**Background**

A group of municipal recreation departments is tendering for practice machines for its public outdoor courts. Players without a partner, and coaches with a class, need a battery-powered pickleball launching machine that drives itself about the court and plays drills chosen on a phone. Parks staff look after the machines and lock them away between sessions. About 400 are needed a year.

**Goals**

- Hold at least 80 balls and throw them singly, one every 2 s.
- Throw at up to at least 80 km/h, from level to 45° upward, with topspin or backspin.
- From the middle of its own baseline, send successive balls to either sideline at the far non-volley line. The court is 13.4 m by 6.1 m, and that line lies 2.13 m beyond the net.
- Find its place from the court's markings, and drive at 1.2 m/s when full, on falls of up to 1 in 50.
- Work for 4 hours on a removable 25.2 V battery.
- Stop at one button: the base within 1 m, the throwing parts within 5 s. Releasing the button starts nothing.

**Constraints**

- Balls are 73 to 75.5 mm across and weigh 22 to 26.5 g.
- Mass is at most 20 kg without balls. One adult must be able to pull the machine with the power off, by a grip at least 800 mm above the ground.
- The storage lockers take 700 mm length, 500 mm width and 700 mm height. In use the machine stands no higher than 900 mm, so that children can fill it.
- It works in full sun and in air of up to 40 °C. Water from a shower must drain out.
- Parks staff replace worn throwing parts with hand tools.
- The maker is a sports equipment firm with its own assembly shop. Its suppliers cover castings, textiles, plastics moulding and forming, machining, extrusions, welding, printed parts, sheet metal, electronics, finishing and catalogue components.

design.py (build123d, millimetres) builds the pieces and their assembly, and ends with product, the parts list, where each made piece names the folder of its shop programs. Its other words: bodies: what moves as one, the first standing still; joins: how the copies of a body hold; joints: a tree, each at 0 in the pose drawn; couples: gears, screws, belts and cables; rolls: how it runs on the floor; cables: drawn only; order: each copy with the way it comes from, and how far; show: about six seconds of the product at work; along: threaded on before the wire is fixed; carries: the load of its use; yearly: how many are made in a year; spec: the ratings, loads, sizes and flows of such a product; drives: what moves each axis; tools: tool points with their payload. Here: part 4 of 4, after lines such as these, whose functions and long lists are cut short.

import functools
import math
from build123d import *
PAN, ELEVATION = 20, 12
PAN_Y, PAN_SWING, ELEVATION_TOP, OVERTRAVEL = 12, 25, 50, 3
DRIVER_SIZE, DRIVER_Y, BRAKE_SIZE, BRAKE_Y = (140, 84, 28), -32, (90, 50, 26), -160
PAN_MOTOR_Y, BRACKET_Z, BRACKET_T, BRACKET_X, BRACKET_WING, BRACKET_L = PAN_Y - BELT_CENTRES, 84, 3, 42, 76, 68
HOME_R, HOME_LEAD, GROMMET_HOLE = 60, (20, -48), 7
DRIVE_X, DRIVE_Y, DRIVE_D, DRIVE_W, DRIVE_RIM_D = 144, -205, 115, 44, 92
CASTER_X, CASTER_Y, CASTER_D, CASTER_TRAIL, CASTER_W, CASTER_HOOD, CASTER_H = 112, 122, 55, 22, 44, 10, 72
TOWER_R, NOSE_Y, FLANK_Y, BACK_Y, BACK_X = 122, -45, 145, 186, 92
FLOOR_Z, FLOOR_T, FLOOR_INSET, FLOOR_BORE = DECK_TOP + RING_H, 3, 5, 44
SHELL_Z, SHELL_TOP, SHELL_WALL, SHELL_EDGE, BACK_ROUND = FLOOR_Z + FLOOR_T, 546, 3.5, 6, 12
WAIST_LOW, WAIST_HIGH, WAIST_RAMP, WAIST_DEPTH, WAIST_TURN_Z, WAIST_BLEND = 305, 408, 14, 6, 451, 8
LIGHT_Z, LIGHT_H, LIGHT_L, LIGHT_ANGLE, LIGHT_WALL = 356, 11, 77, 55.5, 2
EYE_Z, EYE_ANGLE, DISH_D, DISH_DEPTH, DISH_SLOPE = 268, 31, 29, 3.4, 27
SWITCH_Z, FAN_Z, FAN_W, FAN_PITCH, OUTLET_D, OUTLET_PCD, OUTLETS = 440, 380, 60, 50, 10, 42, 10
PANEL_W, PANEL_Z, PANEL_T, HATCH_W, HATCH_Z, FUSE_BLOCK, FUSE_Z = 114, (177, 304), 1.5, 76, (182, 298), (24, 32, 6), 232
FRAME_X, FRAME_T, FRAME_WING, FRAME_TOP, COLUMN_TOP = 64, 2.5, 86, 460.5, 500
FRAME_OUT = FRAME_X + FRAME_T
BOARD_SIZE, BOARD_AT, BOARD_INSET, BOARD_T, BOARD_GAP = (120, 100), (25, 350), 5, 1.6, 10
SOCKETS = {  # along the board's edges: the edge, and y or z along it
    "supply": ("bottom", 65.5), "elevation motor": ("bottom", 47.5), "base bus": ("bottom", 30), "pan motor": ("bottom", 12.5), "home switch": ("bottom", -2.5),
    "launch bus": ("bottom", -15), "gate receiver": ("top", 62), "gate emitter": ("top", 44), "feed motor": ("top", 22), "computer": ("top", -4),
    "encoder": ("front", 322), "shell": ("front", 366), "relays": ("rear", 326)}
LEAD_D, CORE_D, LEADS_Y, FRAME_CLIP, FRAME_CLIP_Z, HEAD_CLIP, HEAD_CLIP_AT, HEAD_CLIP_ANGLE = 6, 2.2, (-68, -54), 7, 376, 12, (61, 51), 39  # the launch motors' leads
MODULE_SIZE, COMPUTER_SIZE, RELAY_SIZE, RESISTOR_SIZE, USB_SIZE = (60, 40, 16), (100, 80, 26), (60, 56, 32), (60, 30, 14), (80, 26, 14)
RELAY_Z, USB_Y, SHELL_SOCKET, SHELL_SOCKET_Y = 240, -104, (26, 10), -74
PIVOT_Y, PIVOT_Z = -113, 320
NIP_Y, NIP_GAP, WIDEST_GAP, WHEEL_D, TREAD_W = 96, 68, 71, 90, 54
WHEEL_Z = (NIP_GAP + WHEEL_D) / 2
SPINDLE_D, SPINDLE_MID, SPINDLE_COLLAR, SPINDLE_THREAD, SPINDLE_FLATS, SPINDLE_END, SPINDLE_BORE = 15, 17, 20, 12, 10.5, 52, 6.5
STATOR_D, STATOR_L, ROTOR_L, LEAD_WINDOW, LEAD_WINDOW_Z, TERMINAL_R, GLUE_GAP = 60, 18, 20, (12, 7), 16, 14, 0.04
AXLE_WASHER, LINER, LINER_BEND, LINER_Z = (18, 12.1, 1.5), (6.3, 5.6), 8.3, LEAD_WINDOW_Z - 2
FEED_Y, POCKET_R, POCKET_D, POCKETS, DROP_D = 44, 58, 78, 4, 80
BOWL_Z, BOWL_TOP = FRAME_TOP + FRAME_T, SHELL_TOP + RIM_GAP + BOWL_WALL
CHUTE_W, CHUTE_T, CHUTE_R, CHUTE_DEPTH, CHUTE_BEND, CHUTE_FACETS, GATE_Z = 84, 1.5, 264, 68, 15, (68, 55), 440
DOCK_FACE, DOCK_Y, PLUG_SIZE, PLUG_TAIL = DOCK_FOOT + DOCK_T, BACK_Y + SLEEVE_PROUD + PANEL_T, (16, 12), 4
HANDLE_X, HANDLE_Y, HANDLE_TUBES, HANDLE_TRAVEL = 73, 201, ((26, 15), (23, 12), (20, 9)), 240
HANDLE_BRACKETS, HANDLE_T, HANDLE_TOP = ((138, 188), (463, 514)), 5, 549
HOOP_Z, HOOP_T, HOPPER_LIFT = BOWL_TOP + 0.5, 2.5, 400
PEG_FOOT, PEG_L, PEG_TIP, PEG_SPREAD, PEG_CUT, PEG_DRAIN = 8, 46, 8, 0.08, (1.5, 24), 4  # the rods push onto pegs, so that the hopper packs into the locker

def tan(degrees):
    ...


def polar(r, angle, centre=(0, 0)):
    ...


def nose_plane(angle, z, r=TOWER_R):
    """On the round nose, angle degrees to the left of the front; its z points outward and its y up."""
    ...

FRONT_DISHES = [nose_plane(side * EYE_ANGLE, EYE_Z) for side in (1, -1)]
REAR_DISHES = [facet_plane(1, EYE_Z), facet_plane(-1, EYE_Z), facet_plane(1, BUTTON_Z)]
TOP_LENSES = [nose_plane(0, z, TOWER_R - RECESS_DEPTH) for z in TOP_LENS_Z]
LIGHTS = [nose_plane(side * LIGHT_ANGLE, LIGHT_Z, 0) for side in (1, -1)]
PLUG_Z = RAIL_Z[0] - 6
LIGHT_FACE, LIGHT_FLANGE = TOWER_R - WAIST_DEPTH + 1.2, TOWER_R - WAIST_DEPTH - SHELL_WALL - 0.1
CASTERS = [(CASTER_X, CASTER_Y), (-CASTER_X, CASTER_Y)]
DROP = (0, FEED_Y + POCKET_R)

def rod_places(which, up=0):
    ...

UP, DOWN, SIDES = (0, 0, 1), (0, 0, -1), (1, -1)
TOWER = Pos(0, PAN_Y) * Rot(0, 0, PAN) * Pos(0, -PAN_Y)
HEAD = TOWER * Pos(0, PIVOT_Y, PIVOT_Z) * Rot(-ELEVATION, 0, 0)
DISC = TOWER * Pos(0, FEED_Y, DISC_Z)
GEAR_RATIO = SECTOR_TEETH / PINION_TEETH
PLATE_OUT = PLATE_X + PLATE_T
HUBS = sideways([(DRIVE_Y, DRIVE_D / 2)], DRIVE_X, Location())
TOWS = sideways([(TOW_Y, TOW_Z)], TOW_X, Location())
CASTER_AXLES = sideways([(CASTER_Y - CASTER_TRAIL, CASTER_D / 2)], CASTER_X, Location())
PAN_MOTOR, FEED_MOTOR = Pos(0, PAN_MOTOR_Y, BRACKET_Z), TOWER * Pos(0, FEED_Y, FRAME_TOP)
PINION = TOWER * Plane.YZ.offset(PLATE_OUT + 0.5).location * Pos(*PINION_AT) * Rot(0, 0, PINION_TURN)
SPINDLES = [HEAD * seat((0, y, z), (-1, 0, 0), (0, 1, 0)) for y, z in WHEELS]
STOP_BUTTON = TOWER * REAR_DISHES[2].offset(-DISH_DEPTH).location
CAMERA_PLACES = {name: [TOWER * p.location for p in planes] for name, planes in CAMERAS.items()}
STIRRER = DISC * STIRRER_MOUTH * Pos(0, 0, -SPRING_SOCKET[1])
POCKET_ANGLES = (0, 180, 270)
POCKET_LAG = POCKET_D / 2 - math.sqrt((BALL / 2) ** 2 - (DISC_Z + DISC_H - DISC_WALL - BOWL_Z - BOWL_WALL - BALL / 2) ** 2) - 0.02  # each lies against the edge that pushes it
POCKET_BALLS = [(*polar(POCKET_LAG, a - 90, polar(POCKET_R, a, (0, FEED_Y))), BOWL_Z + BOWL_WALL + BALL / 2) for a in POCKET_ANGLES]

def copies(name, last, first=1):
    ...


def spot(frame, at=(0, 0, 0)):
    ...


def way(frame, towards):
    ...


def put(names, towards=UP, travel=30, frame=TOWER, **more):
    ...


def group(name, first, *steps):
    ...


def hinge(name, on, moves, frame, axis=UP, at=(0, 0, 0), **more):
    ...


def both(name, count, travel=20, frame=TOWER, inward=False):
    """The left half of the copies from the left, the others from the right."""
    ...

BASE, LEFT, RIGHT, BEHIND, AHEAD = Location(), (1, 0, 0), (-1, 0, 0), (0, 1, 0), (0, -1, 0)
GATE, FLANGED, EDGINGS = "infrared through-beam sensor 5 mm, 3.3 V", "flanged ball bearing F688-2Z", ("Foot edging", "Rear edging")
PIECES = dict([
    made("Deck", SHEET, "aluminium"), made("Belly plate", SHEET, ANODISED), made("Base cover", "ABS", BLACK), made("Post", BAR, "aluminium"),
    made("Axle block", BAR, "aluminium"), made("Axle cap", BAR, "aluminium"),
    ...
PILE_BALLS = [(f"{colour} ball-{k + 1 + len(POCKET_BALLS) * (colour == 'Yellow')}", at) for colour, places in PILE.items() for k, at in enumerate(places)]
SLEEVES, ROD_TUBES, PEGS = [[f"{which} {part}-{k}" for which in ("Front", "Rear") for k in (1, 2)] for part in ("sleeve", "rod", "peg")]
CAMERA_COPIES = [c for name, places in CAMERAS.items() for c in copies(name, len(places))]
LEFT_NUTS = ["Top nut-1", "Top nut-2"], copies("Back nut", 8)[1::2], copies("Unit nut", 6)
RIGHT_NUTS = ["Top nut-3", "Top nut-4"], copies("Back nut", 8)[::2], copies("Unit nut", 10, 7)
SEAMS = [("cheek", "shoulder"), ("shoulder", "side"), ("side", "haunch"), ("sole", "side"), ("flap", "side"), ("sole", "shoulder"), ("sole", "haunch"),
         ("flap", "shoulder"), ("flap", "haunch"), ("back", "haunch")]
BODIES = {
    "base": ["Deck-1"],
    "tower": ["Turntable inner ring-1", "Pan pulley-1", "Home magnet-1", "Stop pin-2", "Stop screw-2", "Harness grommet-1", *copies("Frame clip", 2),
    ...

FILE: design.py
JOINTS = [
    hinge("pan", "base", "tower", BASE, at=(0, PAN_Y, FLOOR_Z), range=[-PAN_SWING - PAN, PAN_SWING - PAN]),
    hinge("elevation", "tower", "head", HEAD, RIGHT, range=[-ELEVATION, ELEVATION_TOP - ELEVATION]),
    hinge("upper wheel", "head", "upper wheel", SPINDLES[0]), hinge("lower wheel", "head", "lower wheel", SPINDLES[1], DOWN),
    hinge("feed", "tower", "disc", DISC), hinge("pinion", "tower", "pinion", PINION, DOWN), hinge("drive pulley", "base", "drive pulley", PAN_MOTOR),
    # The hopper lifts off its magnets, 36 N in all, before the handle is drawn out; a push of 25 to 35 N at its rim tips it off before a rod can bend.
    {"name": "hopper", "type": "slide", "on": "tower", "moves": "hopper", "at": spot(TOWER, (0, FEED_Y, HOOP_Z)), "axis": UP, "range": [0, HOPPER_LIFT],
     "loose": True},
    *[{"name": body, "type": "slide", "on": on, "moves": body, "at": spot(TOWER, (0, HANDLE_Y, HANDLE_TOP)), "axis": UP, "range": [0, HANDLE_TRAVEL],
       "after": {"hopper": HOPPER_LIFT}, "holds_by": pair}
      for on, body, pair in (("tower", "handle stage", ["Handle frame-1", "Handle stage-1"]),
                             ("handle stage", "handle grip", ["Handle stage-1", "Handle grip-1"]))],
]
for k, side in ((1, "left"), (2, "right")):
    BODIES |= {f"{side} drive": [f"Hub motor casing-{k}", f"Hub motor rim-{k}", f"Drive tyre-{k}"], f"{side} swivel": [f"Caster hood-{k}"],
               f"{side} caster": [f"Caster wheel-{k}"],
               f"{side} transport": [f"Transport wheel-{k}", f"Transport tyre-{k}", *copies("Transport outer ring", 2 * k, 2 * k - 1)]}
    JOINTS += [hinge(f"{side} drive", "base", f"{side} drive", Pos(HUBS[k - 1].position), LEFT),
               hinge(f"{side} swivel", "base", f"{side} swivel", BASE, at=(*CASTERS[k - 1], CASTER_H)),
               hinge(f"{side} caster", f"{side} swivel", f"{side} caster", Pos(CASTER_AXLES[k - 1].position), LEFT),
               hinge(f"{side} transport", "base", f"{side} transport", Pos(TOWS[k - 1].position), LEFT)]

JOINS = [
    *[[c, host, "press"] for host,
      held in (("Deck-1", copies("Cover standoff", 6) + copies("Bracket nut", 4)), ("Belly plate-1", copies("Belly nut", 4)),
               ("Pan pulley-1", copies("Pulley insert", 4)),
                                            ("Tower floor-1", copies("Floor nut", 10)), ("Left upright-1", [*sum(LEFT_NUTS, []), "Pivot outer ring-1"]),
                                            ("Right upright-1", [*sum(RIGHT_NUTS, []), "Pivot outer ring-2", *copies("Board standoff", 4),
                                                    *copies("Encoder standoff", 2)]), ("Top plate-1", copies("Bowl nut", 4) + copies("Hub nut", 2)),
                                            ("Rear panel-1", copies("Panel nut", 2)), ("Scoop-1", copies("Scoop standoff", 4)), ("Chute-1", copies("Chute standoff", 4)),
                                            ("Head plate-1", ["Pivot pin-1", *copies("Sector dowel", 2)]), ("Head plate-2", ["Pivot pin-2"]),
                                            ("Bowl-1", copies("Rim insert", 4))) for c in held],
    *[[c, "Deck-1", "glue"] for c in copies("Cover pad", 4)], *[[c, "Chute-1", "glue"] for c in copies("Ball gate", 2)],
    ["Stirring spring-1", "Disc hub-1", "glue"], ["Stirrer tip-1", "Stirring spring-1", "glue"], *[[c, "Bowl-1", "glue"] for c in copies("Hopper magnet", 4)],
    ["Grommet-1", "Deck-1", "snap"], ["Harness grommet-1", "Tower floor-1", "snap"], *[[c, "Tower shell-1", "snap"] for c in copies("Light bar", 2)],
    *[[c, host, "glue"] for name, host in (("Head clip", "Head plate-2"), ("Frame clip", "Right upright-1")) for c in copies(name, 2)],
    ["Home magnet-1", "Tower floor-1", "glue"], ["Encoder magnet-1", "Pivot pin-2", "glue"], ["Battery plug-1", "Battery dock-1", "glue"],
    ["Battery-1", "Battery dock-1", "snap"], ["Shell socket-1", "Top plate-1", "snap"], ["Rim seal-1", "Bowl-1", "glue"],
    *[[f"{name}-{k}", host, "snap"] for name in EDGINGS for k, host in ((1, "Left upright-1"), (2, "Right upright-1"))],
    *[[f"Tread-{k}", f"Launch drum-{k}", "overmould"] for k in (1, 2)],
    *[[f"{a}-{k}", f"{b}-{k}", "glue"]
      for a, b in (("Launch stator", "Launch axle"), ("Launch rotor", "Launch drum"), ("LED strip", "Light bar")) for k in (1, 2)],
    *[[f"Launch outer ring-{2 * k - end}", f"{host}-{k}", "press"] for k in (1, 2) for end, host in ((1, "Launch drum"), (0, "Drum cap"))],
    *[[f"Transport outer ring-{k}", f"Transport wheel-{(k + 1) // 2}", "press"] for k in range(1, 5)],
    *[[peg, "Hopper hoop-1", "weld"] for peg in PEGS],  # TIG fillets round the collars
    *[[rod, peg, "press"] for rod, peg in zip(ROD_TUBES, PEGS)],  # by hand
    *[[cap, rod, "press"] for rod, cap in zip(ROD_TUBES, copies("Rod cap", 4))],
    # The net's nose is also stitched to the hoop through its holes; that thread is left off
    *[[f"Net {a}-{k}", f"Net {b}-{k}", "sew"] for a, b in SEAMS for k in (1, 2)],
    *[[a, b, "sew"] for k in (1, 2)
      for a, b in (("Net front-1", f"Net cheek-{k}"), (f"Front sleeve-{k}", f"Net shoulder-{k}"), (f"Rear sleeve-{k}", f"Net haunch-{k}"))],
      ["Net back-1", "Net back-2", "sew"],
]


def bearing(name, k):
    return [f"{name} inner ring-{k}", f"{name} outer ring-{k}"]


def launch_wheel(k):
    on = lambda names, towards, travel: put(names, towards, travel, SPINDLES[k - 1])
    return [group(f"axle {k}", f"Launch axle-{k}", on(f"Launch stator-{k}", UP, 70), {"put": [f"Lead liner-{k}"], "in_place": "threaded"},
                  on(f"Wave washer-{k}", DOWN, 35)),
            group(f"cap {k}", f"Drum cap-{k}", on(bearing("Launch", 2 * k), DOWN, 10)),
            group(f"wheel {k}", f"Launch drum-{k}", on(f"Tread-{k}", DOWN, 60), on(bearing("Launch", 2 * k - 1), UP, 60), on(f"Launch rotor-{k}", UP, 45),
                  on(f"@axle {k}", UP, 85), on(f"@cap {k}", UP, 35), on(copies("Drum screw", 4 * k, 4 * k - 3), UP, 12),
                  on(f"Axle washer-{k}", DOWN, 15), on(f"Axle washer-{k + 2}", UP, 15))]


def ground_wheels(k):
    out, back = (3 - 2 * k, 0, 0), (2 * k - 3, 0, 0)
    on = lambda names, towards, travel=30: put(names, towards, travel, BASE)
    return [on([f"Hub motor axle-{k}", f"Hub motor casing-{k}", f"Hub motor rim-{k}", f"Drive tyre-{k}"], DOWN, 70),
            on([f"Caster stem-{k}", f"Caster hood-{k}", f"Caster wheel-{k}"], DOWN),
            group(f"transport {k}", [f"Transport wheel-{k}", f"Transport tyre-{k}"], on(bearing("Transport", 2 * k - 1), back), on(f"Bearing spacer-{k}", out),
                  on(bearing("Transport", 2 * k), out)),
            on(f"Wheel bolt-{k}", back, 50), on(f"Wheel spacer-{k}", out, 50), on(f"@transport {k}", out, 50), on(f"Speed washer-{k}", out),
            on(f"Wheel nut-{k}", out, 15)]


def way_out(x, y, z):
    """Of a ball: up along the net's front, in under the flaps, and out of the mouth."""
    rise = max(745 - z, 1)
    y += rise / 22
    return [way(TOWER, move) for move in ((0, rise / 22, rise), (max(-140, min(x, 140)) - x, max(-95, y) - y, 36), (0, 0, 70))]


def upright(name, nuts, inward, k, *steps):
    return group(name.lower(), f"{name}-1", put(nuts[0], DOWN, 5), put(nuts[1], AHEAD, 5), put(nuts[2], inward, 5), put(bearing("Pivot", k), inward, 10),
                 put([f"{edging}-{k}" for edging in EDGINGS], inward, 8), *steps)


ORDER = [
    {"put": ["Deck-1"]}, put(copies("Cover standoff", 6), DOWN, 12), put(copies("Bracket nut", 4), UP, 5), put(copies("Cover pad", 4)), put("Grommet-1", UP, 8),
    put("Home sensor-1"), put("Sensor screw-1"),
    put(["Turntable outer ring-1", "Turntable inner ring-1"]), put(copies("Ring screw", 4), DOWN),
    put(copies("Axle block", 2), DOWN), put(copies("Block screw", 4)), put(copies("Caster post", 2), DOWN), put(copies("Caster screw", 2)),
    put(copies("Post", 4), DOWN), put(copies("Post screw", 4)),
    *ground_wheels(1), *ground_wheels(2), put(copies("Axle cap", 2), DOWN), put(copies("Clamp screw", 4), DOWN),
    group("floor", "Tower floor-1", put(copies("Floor nut", 10), DOWN, 5), put("Home magnet-1", UP, 5), put("Stop pin-2", DOWN, 5), put("Stop screw-2"),
          put("Harness grommet-1", UP, 8)),
    group("pulley", "Pan pulley-1", put(copies("Pulley insert", 4), UP, 8), put("@floor"), put(copies("Pulley screw", 4))),
    group("pan drive", "Pan bracket-1", put(["Gearmotor-1", "Gearmotor shaft-1"], DOWN), put(copies("Motor screw", 4)), put("Drive pulley-1"),
          put("Set screw-1", LEFT, 8, BASE)),
    put("Base cover-1", UP, 130), put(copies("Cover screw", 6)), put("@pulley", UP, 60), put(copies("Floor screw", 4)),
    {"put": ["Belt-1"], "in_place": "wound"},  # hung slack round the large pulley
    {"put": ["@pan drive"], "path": [[0, 12, 0], [0, 0, -90]]}, put(copies("Bracket screw", 4), DOWN),
    group("belly", "Belly plate-1", put(copies("Belly nut", 4), DOWN, 5), put(["Drive controller-1", "Brake unit-1"]), put(copies("Controller screw", 4))),
    put("@belly", DOWN, 40), put(copies("Belly screw", 4), DOWN),
    *launch_wheel(1), *launch_wheel(2), group("scoop", "Scoop-1", *both("Scoop standoff", 4, 16, inward=True)),
    group("left plate", "Head plate-1", put("Pivot pin-1", RIGHT, 35), put(copies("Sector dowel", 2), LEFT, 10), put("Sector-1", LEFT),
          put(copies("Sector screw", 2), RIGHT)),
    group("right plate", "Head plate-2", put("Pivot pin-2", LEFT, 35), put("Encoder magnet-1", RIGHT, 5),
          put(["Stop pin-1", *copies("Head clip", 2)], RIGHT, 5), put("Stop screw-1", LEFT)),
    group("head", "@left plate", put(copies("Tie rod", 2), RIGHT), put("@wheel 1", RIGHT), put("@wheel 2", RIGHT), put("@right plate", RIGHT),
          put("@scoop", BEHIND, 100, HEAD), *both("Tie screw", 4), *both("Scoop screw", 4), *both("Axle nut", 4), *both("Pivot spacer", 2, 30)),
    upright("Left upright", LEFT_NUTS, RIGHT, 1, put(["Gearmotor-2", "Gearmotor shaft-2"], LEFT), put(copies("Motor screw", 8, 5), RIGHT),
            put("Pinion-1", RIGHT), put("Set screw-2", LEFT, 8, PINION)),
    upright("Right upright", RIGHT_NUTS, LEFT, 2, put(copies("Board standoff", 4) + copies("Encoder standoff", 2), LEFT, 14),
            put(copies("Frame clip", 2), RIGHT, 5)),
    group("chute", "Chute-1", *both("Chute standoff", 4, 24, inward=True), *both("Ball gate", 2, 8)),
    group("frame", "@head", put("@chute", BEHIND, 120), put("@left upright", LEFT, 40), put("@right upright", RIGHT, 40), *both("Chute screw", 4),
          *both("Pivot shim", 2, 10), *both("Pivot nut", 2, 10)),
    put("@frame"), *[{"put": copies("Upright screw", last, last - 2), "path": [[0, 0, 12], way(TOWER, (x, 0, 0))]} for last, x in ((3, 40), (6, -40))],
    put(["Vision computer-1", "Converter-1", "Brake resistor-1"], LEFT), put(copies("Unit screw", 6), LEFT),
    put([*copies("Launch controller", 2), "Control board-1", "Elevation encoder-1"], RIGHT), put(copies("Unit screw", 10, 7) + copies("Board screw", 6), RIGHT),
    group("top", "Top plate-1", put(copies("Bowl nut", 4) + copies("Hub nut", 2), DOWN, 5), put(["Gearmotor-3", "Gearmotor shaft-3"], DOWN),
          put(copies("Motor screw", 12, 9)), put("Disc hub-1"), put(copies("Set screw", 4, 3), LEFT, 8), put(["Camera hub-1", "Shell socket-1"]), put(copies("Hub screw", 2))),
    put("@top", UP, 50), put(copies("Top screw", 4)),
    group("shell", "Tower shell-1",
          *[put(f"{name}-{k + 1}", DOWN, 22, TOWER * plane.location) for k, plane in enumerate(LIGHTS) for name in ("Light bar", "LED strip")],
          *[put(name, towards, 16, place) for k, (camera, place) in enumerate(zip(CAMERA_COPIES, sum(CAMERA_PLACES.values(), [])))
            for name, towards in ((camera, UP), (f"Camera nut-{k + 1}", DOWN))],
          put("Stop button-1", UP, 18, STOP_BUTTON), put("Button nut-1", DOWN, 14, STOP_BUTTON), put("Main switch-1", BEHIND), put("Button nut-2", AHEAD, 18),
          put("Fan-1", AHEAD), put(copies("Fan screw", 4), BEHIND), put(copies("Fan nut", 4), AHEAD, 10)),
    put("@shell", UP, 380), put(copies("Foot sleeve", 4), UP, 10), put(copies("Shell screw", 4), UP, 12), put(copies("Back sleeve", 8), BEHIND, 10),
    group("panel", "Rear panel-1", put(copies("Panel nut", 2), BEHIND, 5), put("Relay box-1", AHEAD), put(copies("Panel screw", 2), AHEAD, 10)),
    group("dock", "Battery dock-1", put("Battery plug-1", BEHIND, 25)), put("@panel", BEHIND, 50), put("@dock", BEHIND), put(copies("Dock screw", 4), BEHIND),
    put(["Handle frame-1", "Handle stage-1", "Handle grip-1"], BEHIND), put(copies("Handle screw", 4), BEHIND),
    group("bowl", "Bowl-1", put(copies("Rim insert", 4), DOWN, 8), put(copies("Dome", 2) + copies("Hopper magnet", 4), UP, 10), put("Rim seal-1", DOWN, 100)),
    put("@bowl", UP, 100), put(copies("Bowl screw", 4), UP, 10),
    put("Feed disc-1", UP, 100), put(copies("Disc screw", POCKETS), UP, 12), put("Stirring spring-1", UP, 15, STIRRER), put("Stirrer tip-1", UP, 15, STIRRER),
    put("Separator-1", BEHIND), put(copies("Separator screw", 2)), put("Battery-1", UP, 110),
    group("hopper", "Hopper hoop-1", put(PEGS),
          *[put(name, UP, travel, TOWER * place) for k, place in enumerate(rod_places("front") + rod_places("rear"))
            for name, travel in ((ROD_TUBES[k], PEG_L), (SLEEVES[k], 310), (f"Rod cap-{k + 1}", 15))],
          *[put(f"Net {name}-{k + 1}", UP, 300) for name in ("sole", "back", "haunch", "side", "shoulder", "cheek", "front", "flap")
            for k in range(1 if name == "front" else 2)]),
    *[{"put": [f"Yellow ball-{k + 1}"], "path": [way(TOWER, move) for move in ((*polar(POCKET_LAG, a + 90), 0), (0, 0, 40), (*polar(10, a - 90), 40))]}
      for k, a in enumerate(POCKET_ANGLES)],
    put("@hopper", UP, 40),
    *[{"put": [name], "path": way_out(*at)} for name, at in sorted(PILE_BALLS, key=lambda ball: ball[1][2])],
]


FRAMES = {"base": BASE, "tower": TOWER, "head": HEAD}


def cable(d, finish, *stretches):
    """Straight runs through (body, points in that body's frame), with bends of 3.2 diameters' radius."""
    points = [(body, Vector(spot(FRAMES[body], at))) for body, *places in stretches for at in places]
    ways = [(b[1] - a[1]).normalized() for a, b in zip(points, points[1:])]
    through = [(*points[0], ways[0])]
    for (body, corner), a, b in zip(points[1:], ways, ways[1:]):
        reach = 3.2 * d * tan(a.get_angle(b) / 2)
        through += [(body, corner - a * reach, a), (body, corner + b * reach, b)] if reach > 0.5 else [(body, corner, a)]
    through.append((*points[-1], ways[-1]))
    return {"d": d, "finish": finish, "through": [[body, [round(v, 2) for v in at], [round(v, 4) for v in towards]] for body, at, towards in through]}


def strands(d, steps, finishes, *stretches):
    """Single leads side by side; steps go from their common line to each at their start, in the first body's frame."""
    middle = cable(d + Vector(steps[0]).length / 3, LEAD, *stretches)["through"]
    steps, leads = [Vector(way(FRAMES[stretches[0][0]], step)) for step in steps], [[] for _ in steps]
    for (body, at, towards), (_, _, before) in zip(middle, middle[:1] + middle):
        hub = Vector(before).cross(Vector(towards))
        if hub.length > 1e-3:
            steps = [step.rotate(Axis((0, 0, 0), hub), Vector(before).get_angle(Vector(towards))) for step in steps]
        for lead, step in zip(leads, steps):
            lead.append([body, [round(v, 2) for v in Vector(at) + step], towards])
    return [{"d": d, "finish": finish, "through": lead} for finish, lead in zip(finishes, leads)]


def twin(d, apart, *points):
    """A red and a black lead in the tower, side by side along apart at their start."""
    return strands(d, [Vector(apart) * s * (d / 2 + 0.1) for s in SIDES], (POWER, LEAD), ("tower", *points))


def socket(name, lead):
    """The mouth of one of the board's sockets, and the corner that lies so far in front of it."""
    (edge, along), (y, z), (long, high), x = SOCKETS[name], BOARD_AT, BOARD_SIZE, -FRAME_X - BOARD_GAP - 5
    s = 1 if edge in ("top", "rear") else -1
    return [(x, along, z + s * (high / 2 + out)) if edge in ("top", "bottom") else (x, y + s * (long / 2 + out), along) for out in (-3, lead)]


def lead_of(plane, depth, lead):
    """The back of a part that sits in the shell, and the corner that lies so far behind it."""
    return [tuple(plane.offset(-depth - more).origin) for more in (0, lead)]


def relay_socket(side, z, y):
    """From the relay box's left (1) or right (-1) socket to the rear window of that upright."""
    return [(side * x, at, z) for x, at in ((RELAY_SIZE[1] / 2 - 3, RELAY_SOCKET_Y), (36, RELAY_SOCKET_Y), (56, y))]


def on_nose(side, angle, z):
    """Just inside the shell's round nose."""
    return tuple(nose_plane(side * angle, z, WALL_X - 2).origin)


def along_flank(side, z):
    """Forward between the bowl and the shell's flank."""
    return [(side * WALL_X, 118, z), (side * WALL_X, -30, z)]


def into_hub(x, y):
    return [(x, y, HUB_SOCKET_Z), (x, USB_Y - USB_SIZE[1] / 2 + 3, HUB_SOCKET_Z)]


def shell_socket(x, z):
    """The shell socket's upper or lower mouth, and the corner at height z."""
    return [(x, SHELL_SOCKET_Y, BOWL_Z + math.copysign(6, z - BOWL_Z)), (x, SHELL_SOCKET_Y, z)]


def head_clip(s, along):
    y, z = polar(along, HEAD_CLIP_ANGLE, HEAD_CLIP_AT)
    return LOOP_X, y, s * z


def axle_cores(s):
    """From the end of their sleeve in the head's clip, through the upper (1) or lower (-1) wheel's hollow axle to its stator."""
    half, z, window = CORE_D / 2 + 0.05, s * WHEEL_Z, -LINER_Z
    steps = [(a * half, *polar(b * half, 90 + s * HEAD_CLIP_ANGLE)) for a in SIDES for b in SIDES]
    return strands(CORE_D, steps, (POWER, LEAD, "blue rubber", SIGNAL),
                   ("head", head_clip(s, 0), head_clip(s, 10), (-SPINDLE_END - 8, NIP_Y, z), (window, NIP_Y, z), (window, NIP_Y + TERMINAL_R, z)))

# Supply. The pack gives 25.2 V and 40 A through its XT60 plug and 6 mm2 leads to the relay box. Each branch has a fuse that suits its wire:
#   launch rail, 20 A, 2.5 mm2: two launch controllers, set to draw 8 A each. Each motor has three 1.5 mm2 phases (9.4 A rated, 20 A peak) and a thin Hall lead;
#   drive rail, 10 A, 1 mm2, down the pan axis: the drive controller, set to draw 8 A. Its phases (10 A peak) run through the brake unit to the hub motors;
#   bridge rail, 7.5 A, 0.75 mm2: the control board's three bridges (1.8 A each) for pan, elevation and feed; each lead has two power and four encoder cores;
#   logic rail, 5 A, 0.75 mm2, through the main switch: the converter (12 V, 5 A) for the vision computer, and the control board (1.5 A fuse; 5 V and 3.3 V).
# The three motor rails lie behind two relays in series: the first precharges them through 22 ohm, the second bridges that resistor.
# Stop: the button feeds the coils of both relays and of the brake unit, and frees a latch on the board. When it is pressed, or the supply fails,
#   - the relays cut the pack off, and the first lays the 1 ohm brake resistor across the rails, which takes the launch wheels' 280 J in about 4 s;
#   - the latch blocks all three bridges and drops the launch controllers' enable line, so that nothing runs on what the wheels generate;
#   - the brake unit takes the hub motors off their controller and closes their phases through 1 ohm, which stops the base from 1.5 m/s in about 0.5 m.
# Releasing the button starts nothing: the latch stays off until the player starts again. The controller reads button, latch and rail, and the computer stays on.
# It also reads each bridge's current, and backs the drive off at a pinch or a jam.
# The three controllers hang on the board's CAN bus, which is terminated in the drive controller and the rear launch controller.
# Encoder, home switch and ball gate are 3.3 V inputs of the board, which also switches the LED strips and the fan.
# Each pin-out has a plug of its own on the board: JST VH 4 supply; XH 2 gate emitter, 3 home switch and gate receiver, 4 launch bus, 5 base bus, 6 gearmotors;
#   PH 3 relays, 4 encoder, 5 computer, 6 shell.
# The six cameras are 5 V USB devices of the computer, which talks to the board over a serial line.
# All leads of the shell end in plugs on the top plate, so that the shell lifts off the wired frame.
# Only the launch leads, which flex, have their clips drawn; the ties that hold the rest of the harness to frame and shell are left off
POWER, SIGNAL, LEAD, CAMERA_BACK = "red rubber", "grey rubber", "black rubber", DISH_DEPTH + 11
LEAD_X, LOOP_X, WALL_X, HARNESS_Z = -FRAME_OUT - FRAME_CLIP, -PLATE_OUT - HEAD_CLIP, TOWER_R - WAIST_DEPTH - SHELL_WALL - 4, SHELL_Z + 4
RELAY_SOCKET_Y, HUB_SOCKET_Z = DOCK_Y - PANEL_T - RELAY_SIZE[2] / 2 + 1, BOWL_Z + USB_SIZE[2] / 2 - 1

CABLES = [
    # Battery to relay box, and from there to the brake resistor, the converter and computer, the controllers and the board
    *twin(4.2, UP, (0, DOCK_Y - PLUG_TAIL, PLUG_Z), (0, 164, PLUG_Z), (50, 164, PLUG_Z), (50, RELAY_SOCKET_Y, 226), relay_socket(1, 226, 0)[0]),
    *twin(2.9, UP, *relay_socket(1, 250, 161), (78, 161, 250), (72.5, 142, 250), (72.5, 128, 250)),
    cable(4, POWER, ("tower", *relay_socket(1, 242, 162), (87, 162, 242), (87, 100, 238), (73.5, 80, 238), (73.5, 59, 238))),
    cable(3, POWER, ("tower", (73.5, 25, 238), (73.5, 10, 238), (78, 10, 284), (78.5, -12, 304), (78.5, -12, 320), (78.5, 8, 320))),
    *twin(2.9, UP, *relay_socket(-1, 226, 161), (-80, 161, 226), (LEAD_X, 110, 215), (LEAD_X, 79, 215)),
    *twin(2.9, UP, (LEAD_X, 45, 200), (LEAD_X, 2, 200)),
    cable(5.5, POWER, ("tower", *relay_socket(1, 234, 162), (96, 162, 234), (98, 70, 176), (96, 12, 162), (56, 12, 162), (36, 12, HARNESS_Z + 1), (4, 12, HARNESS_Z + 1),
                       (4, 12, 119)), ("base", (4, 12, 84), (8, 48, 82), (8, 48, 44.5), (8, 7, 44.5))),
    cable(5.5, POWER, ("tower", *socket("supply", 36), (-82, 120, 246), (-82, 162, 238), *relay_socket(-1, 238, 162)[::-1])),
    cable(3, SIGNAL, ("tower", *socket("relays", 24), (-76, 132, 262), (-76, 160, 250), *relay_socket(-1, 250, 160)[::-1])),
    # The bus: with the brake unit's coil down the pan axis, and with the enable line to both launch controllers
    cable(3.5, SIGNAL, ("tower", *socket("base bus", 16), (-88, 26, 250), (-88, 20, 156), (-56, 20, 156), (-38, 20, HARNESS_Z), (-4, 19, HARNESS_Z), (-4, 19, 112)),
          ("base", (-6, 18, 86), (-20, 36, 70), (-20, 36, 44.5), (-20, 7, 44.5))),
    cable(2.5, SIGNAL, ("base", (-33, -71, 44), (-33, BRAKE_Y + 22, 44))),
    cable(3, SIGNAL, ("tower", *socket("launch bus", 16), (-86, -46, 252), (-86, -48, 216), (LEAD_X, -48, 200), (LEAD_X, -32, 200))),
    cable(3, SIGNAL, ("tower", (LEAD_X, 2, 212), (LEAD_X, 45, 212))),
    # Board to the gearmotors of pan, elevation and feed
    cable(4, LEAD, ("tower", *socket("pan motor", 16), (-89, 12, 250), (-89, 11, 156), (-56, 11, 156), (-38, 11, HARNESS_Z), (-5, 11, HARNESS_Z), (-5, 11, 112)),
          ("base", (-5, 9, 78), (60, -30, 72), (124, -72, 68), (124, PAN_MOTOR_Y, 65.5), (102, PAN_MOTOR_Y, 65.5))),
    cable(4, LEAD, ("tower", *socket("elevation motor", 16), (-89, 42, 250), (-89, 29, 156), (-56, 29, 156), (-40, 31, HARNESS_Z), (40, 31, HARNESS_Z), (56, 26, 152),
                    (85, 26, 152), (85, -19, 150), (85, -19, 174))),
    cable(4, LEAD, ("tower", *socket("feed motor", 20), (-76, 14, 454), (60, 14, 454), (98, 12, 442), (98, 29, 442))),
    # Board to home switch, elevation encoder, both halves of the ball gate, and computer
    cable(2, SIGNAL, ("tower", *socket("home switch", 16), (-87, -2, 250), (-87, 3, 156), (-56, 3, 156), (-38, 3, HARNESS_Z), (0, 3, HARNESS_Z), (0, 3, 112)),
          ("base", (2, 3, 87), (*HOME_LEAD, 87), (*HOME_LEAD, 121), (6, HOME_LEAD[1], 121))),
    cable(2, SIGNAL, ("tower", *socket("encoder", 30), (-79, PIVOT_Y + 5.5, PIVOT_Z))),
    cable(2, SIGNAL, ("tower", *socket("gate receiver", 16), (-76, DROP[1], GATE_Z), (-49, DROP[1], GATE_Z))),
    cable(2, SIGNAL, ("tower", *socket("gate emitter", 16), (-76, 20, 449), (74, 20, 449), (74, 20, 417), (74, 80, 417), (74, DROP[1], GATE_Z),
                      (49, DROP[1], GATE_Z))),
    cable(3, SIGNAL, ("tower", *socket("computer", 16), (-76, 8, 455), (78.5, 8, 455), (78.5, -10, 424), (78.5, -10, 386), (78.5, 8, 386))),
    # Shell socket to the board and to the relay box; camera hub to the computer
    cable(4, SIGNAL, ("tower", *shell_socket(-5, 438), (-50, -86, 436), (-88, -86, 432), (-88, -72, 366), *socket("shell", 14)[::-1])),
    cable(4, POWER, ("tower", *shell_socket(5, 438), (50, -86, 436), (86, -86, 432), (98, -10, 380), (98, 100, 300), (80, 130, 284), (77, 156, 260), (54, 163, 257),
                     *relay_socket(1, 257, 0)[1::-1])),
    cable(4, LEAD, ("tower", (25, USB_Y + USB_SIZE[1] / 2 - 3, HUB_SOCKET_Z), (25, -76, HUB_SOCKET_Z), (96, -56, HUB_SOCKET_Z), (96, -50, 430), (78.5, -24, 360),
                    (78.5, 8, 360))),
    # In the shell: lights, fan, main switch and stop button to the shell socket
    *[lead for side, plane in zip(SIDES, LIGHTS)
      for lead in twin(1.4, BEHIND, *shell_socket(side * 10, 484), on_nose(side, LIGHT_ANGLE, 484), *lead_of(plane, 2 + LIGHT_WALL - LIGHT_FACE, 10)[::-1])],
    *twin(1.4, BEHIND, *shell_socket(-5, 492), (-76, -76, 492), *along_flank(-1, 492)[::-1], (-64, 138, 486), (-20, 170, 480), (-20, 177, FAN_Z + 50),
          (-20, 177, FAN_Z + FAN_W / 2)),
    *twin(1.8, BEHIND, *shell_socket(5, 492), (76, -76, 492), *along_flank(1, 492)[::-1], (64, 138, 486), (30, 170, 480), (30, 172, SWITCH_Z), (4, 172, SWITCH_Z)),
    *twin(1.4, BEHIND, *shell_socket(0, 499), (76, -76, 499), *along_flank(1, 499)[::-1], *lead_of(REAR_DISHES[2], DISH_DEPTH + 14, 10)[::-1]),
    # In the shell: cameras to the hub
    *[cable(2.5, LEAD, ("tower", *lead_of(plane, CAMERA_BACK, 9), on_nose(side, 48, 272), on_nose(side, 68, 300), on_nose(side, 68, 440), on_nose(side, 40, 462),
                        *into_hub(side * 16, -138))) for side, plane in zip(SIDES, FRONT_DISHES)],
    *[cable(2.5, LEAD, ("tower", *lead_of(plane, 11, 10), (x, -136, plane.origin.Z - 12), *into_hub(x / 2, -134))) for x, plane in zip((12, -12), TOP_LENSES)],
    *[cable(2.5, LEAD, ("tower", *lead_of(plane, CAMERA_BACK, 10), (side * WALL_X, 118, 300), *along_flank(side, 484), on_nose(side, 72, 476), on_nose(side, 45, 472),
                        *into_hub(side * 26, -128))) for side, plane in zip(SIDES, REAR_DISHES)],
    # Drive controller to brake unit, and on to the hub motors
    *[cable(5, LEAD, ("base", (x, -71, 44), (x, BRAKE_Y + 22, 44))) for x in (-20, -27)],
    *[cable(5, LEAD, ("base", (s * 25, BRAKE_Y - 22, 43.5), (s * 25, DRIVE_Y, 43.5), (s * 64, DRIVE_Y, DRIVE_D / 2), (s * 112, DRIVE_Y, DRIVE_D / 2))) for s in SIDES],
    # Controllers to launch wheels: in a sleeve up the right upright and in a free loop down to the pivot, then as single cores
    cable(LEAD_D, LEAD, ("tower", (LEAD_X, -32, 225), (LEAD_X, LEADS_Y[0], 225), (LEAD_X, LEADS_Y[0], 401), (-66, -112, 401), (LOOP_X, -124, 339)),
          ("head", (LOOP_X, 27, 2), head_clip(1, -16), head_clip(1, 0))),
    cable(LEAD_D, LEAD, ("tower", (LEAD_X, 45, 228), (LEAD_X, 24, 228), (LEAD_X, 24, 270), (LEAD_X, LEADS_Y[1], 270), (LEAD_X, LEADS_Y[1], 422), (-63, -132, 422),
                         (LOOP_X + 1, -135, 364)), ("head", (LOOP_X, -2, -18), head_clip(-1, -16), head_clip(-1, 0))),
    *axle_cores(1), *axle_cores(-1),
]

product = {
    "name": "Self-driving pickleball launcher",
    "yearly": 400,
    "pieces": PIECES,
    "bodies": BODIES,
    "joins": JOINS,
    "joints": JOINTS,
    "couples": [{"follows": "pinion", "drive": "elevation", "ratio": -GEAR_RATIO, "between": ["Pinion-1", "Sector-1"]},
                {"follows": "drive pulley", "drive": "pan", "between": ["Drive pulley-1", "Pan pulley-1"], "belt": "Belt-1"}],
    # The gearmotor gives 1.5 N m at 40 rpm, and 3 at its 1.8 A limit. Launch wheels at 6,500 rpm throw at about 95 km/h, and at 110 with the gap set to 65.
    # Pan and elevation have no brake as such: their worms lock themselves
    # The hub motors are braked electrically, and have no holding brake.
    "drives": [{"joint": "pan", "by": ["Gearmotor-1", "Gearmotor shaft-1"], "rated": 5.5, "peak": 11, "speed": 60, "brake": True},
               {"joint": "elevation", "by": ["Gearmotor-2", "Gearmotor shaft-2"], "rated": 9, "peak": 18, "speed": 36, "brake": True},
               {"joint": "feed", "by": ["Gearmotor-3", "Gearmotor shaft-3"], "rated": 1.5, "peak": 3, "speed": 240},
               *[{"joint": joint, "by": [f"Launch stator-{k}", f"Launch rotor-{k}"], "rated": 0.3, "peak": 0.6, "speed": 39000}
                 for k, joint in ((1, "upper wheel"), (2, "lower wheel"))],
               *[{"joint": joint, "by": [f"Hub motor axle-{k}", f"Hub motor casing-{k}"], "rated": 2, "peak": 5, "speed": 1500}
                 for k, joint in ((1, "left drive"), (2, "right drive"))]],
    "tools": [{"on": "Scoop-1", "at": spot(HEAD, (0, NIP_Y, 0)), "payload_kg": 0.0265}],
    "rolls": {"along": AHEAD,
              "wheels": [[f"{side} {kind}", f"{name}-{k}"] for kind, name in (("drive", "Drive tyre"), ("caster", "Caster wheel"))
                         for k, side in ((1, "left"), (2, "right"))]},
    "carries": [{"on": ["Bowl-1"], "newtons": 30}],
    "cables": CABLES,
    "order": ORDER,
    "show": [{"move": {"roll": 300, "pan": -PAN, "upper wheel": 720, "lower wheel": 720}, "seconds": 1.5},
             {"move": {"pan": -PAN_SWING - PAN, "elevation": ELEVATION_TOP - ELEVATION, "feed": 90, "upper wheel": 2880, "lower wheel": 2520}, "seconds": 1.5},
             {"move": {"pan": PAN_SWING - PAN, "elevation": -ELEVATION, "feed": 180, "upper wheel": 5400, "lower wheel": 4320}, "seconds": 1.6},
             {"move": {"roll": 0, "pan": 0, "elevation": 0, "feed": 360, "upper wheel": 7200, "lower wheel": 5760}, "seconds": 1.5}],
    # 16 kg empty, and the balls in the hopper.
    "spec": {"grams": 16000 + 24 * (len(PILE_BALLS) + len(POCKET_BALLS)), "volts": 25.2, "run_hours": 4},
}
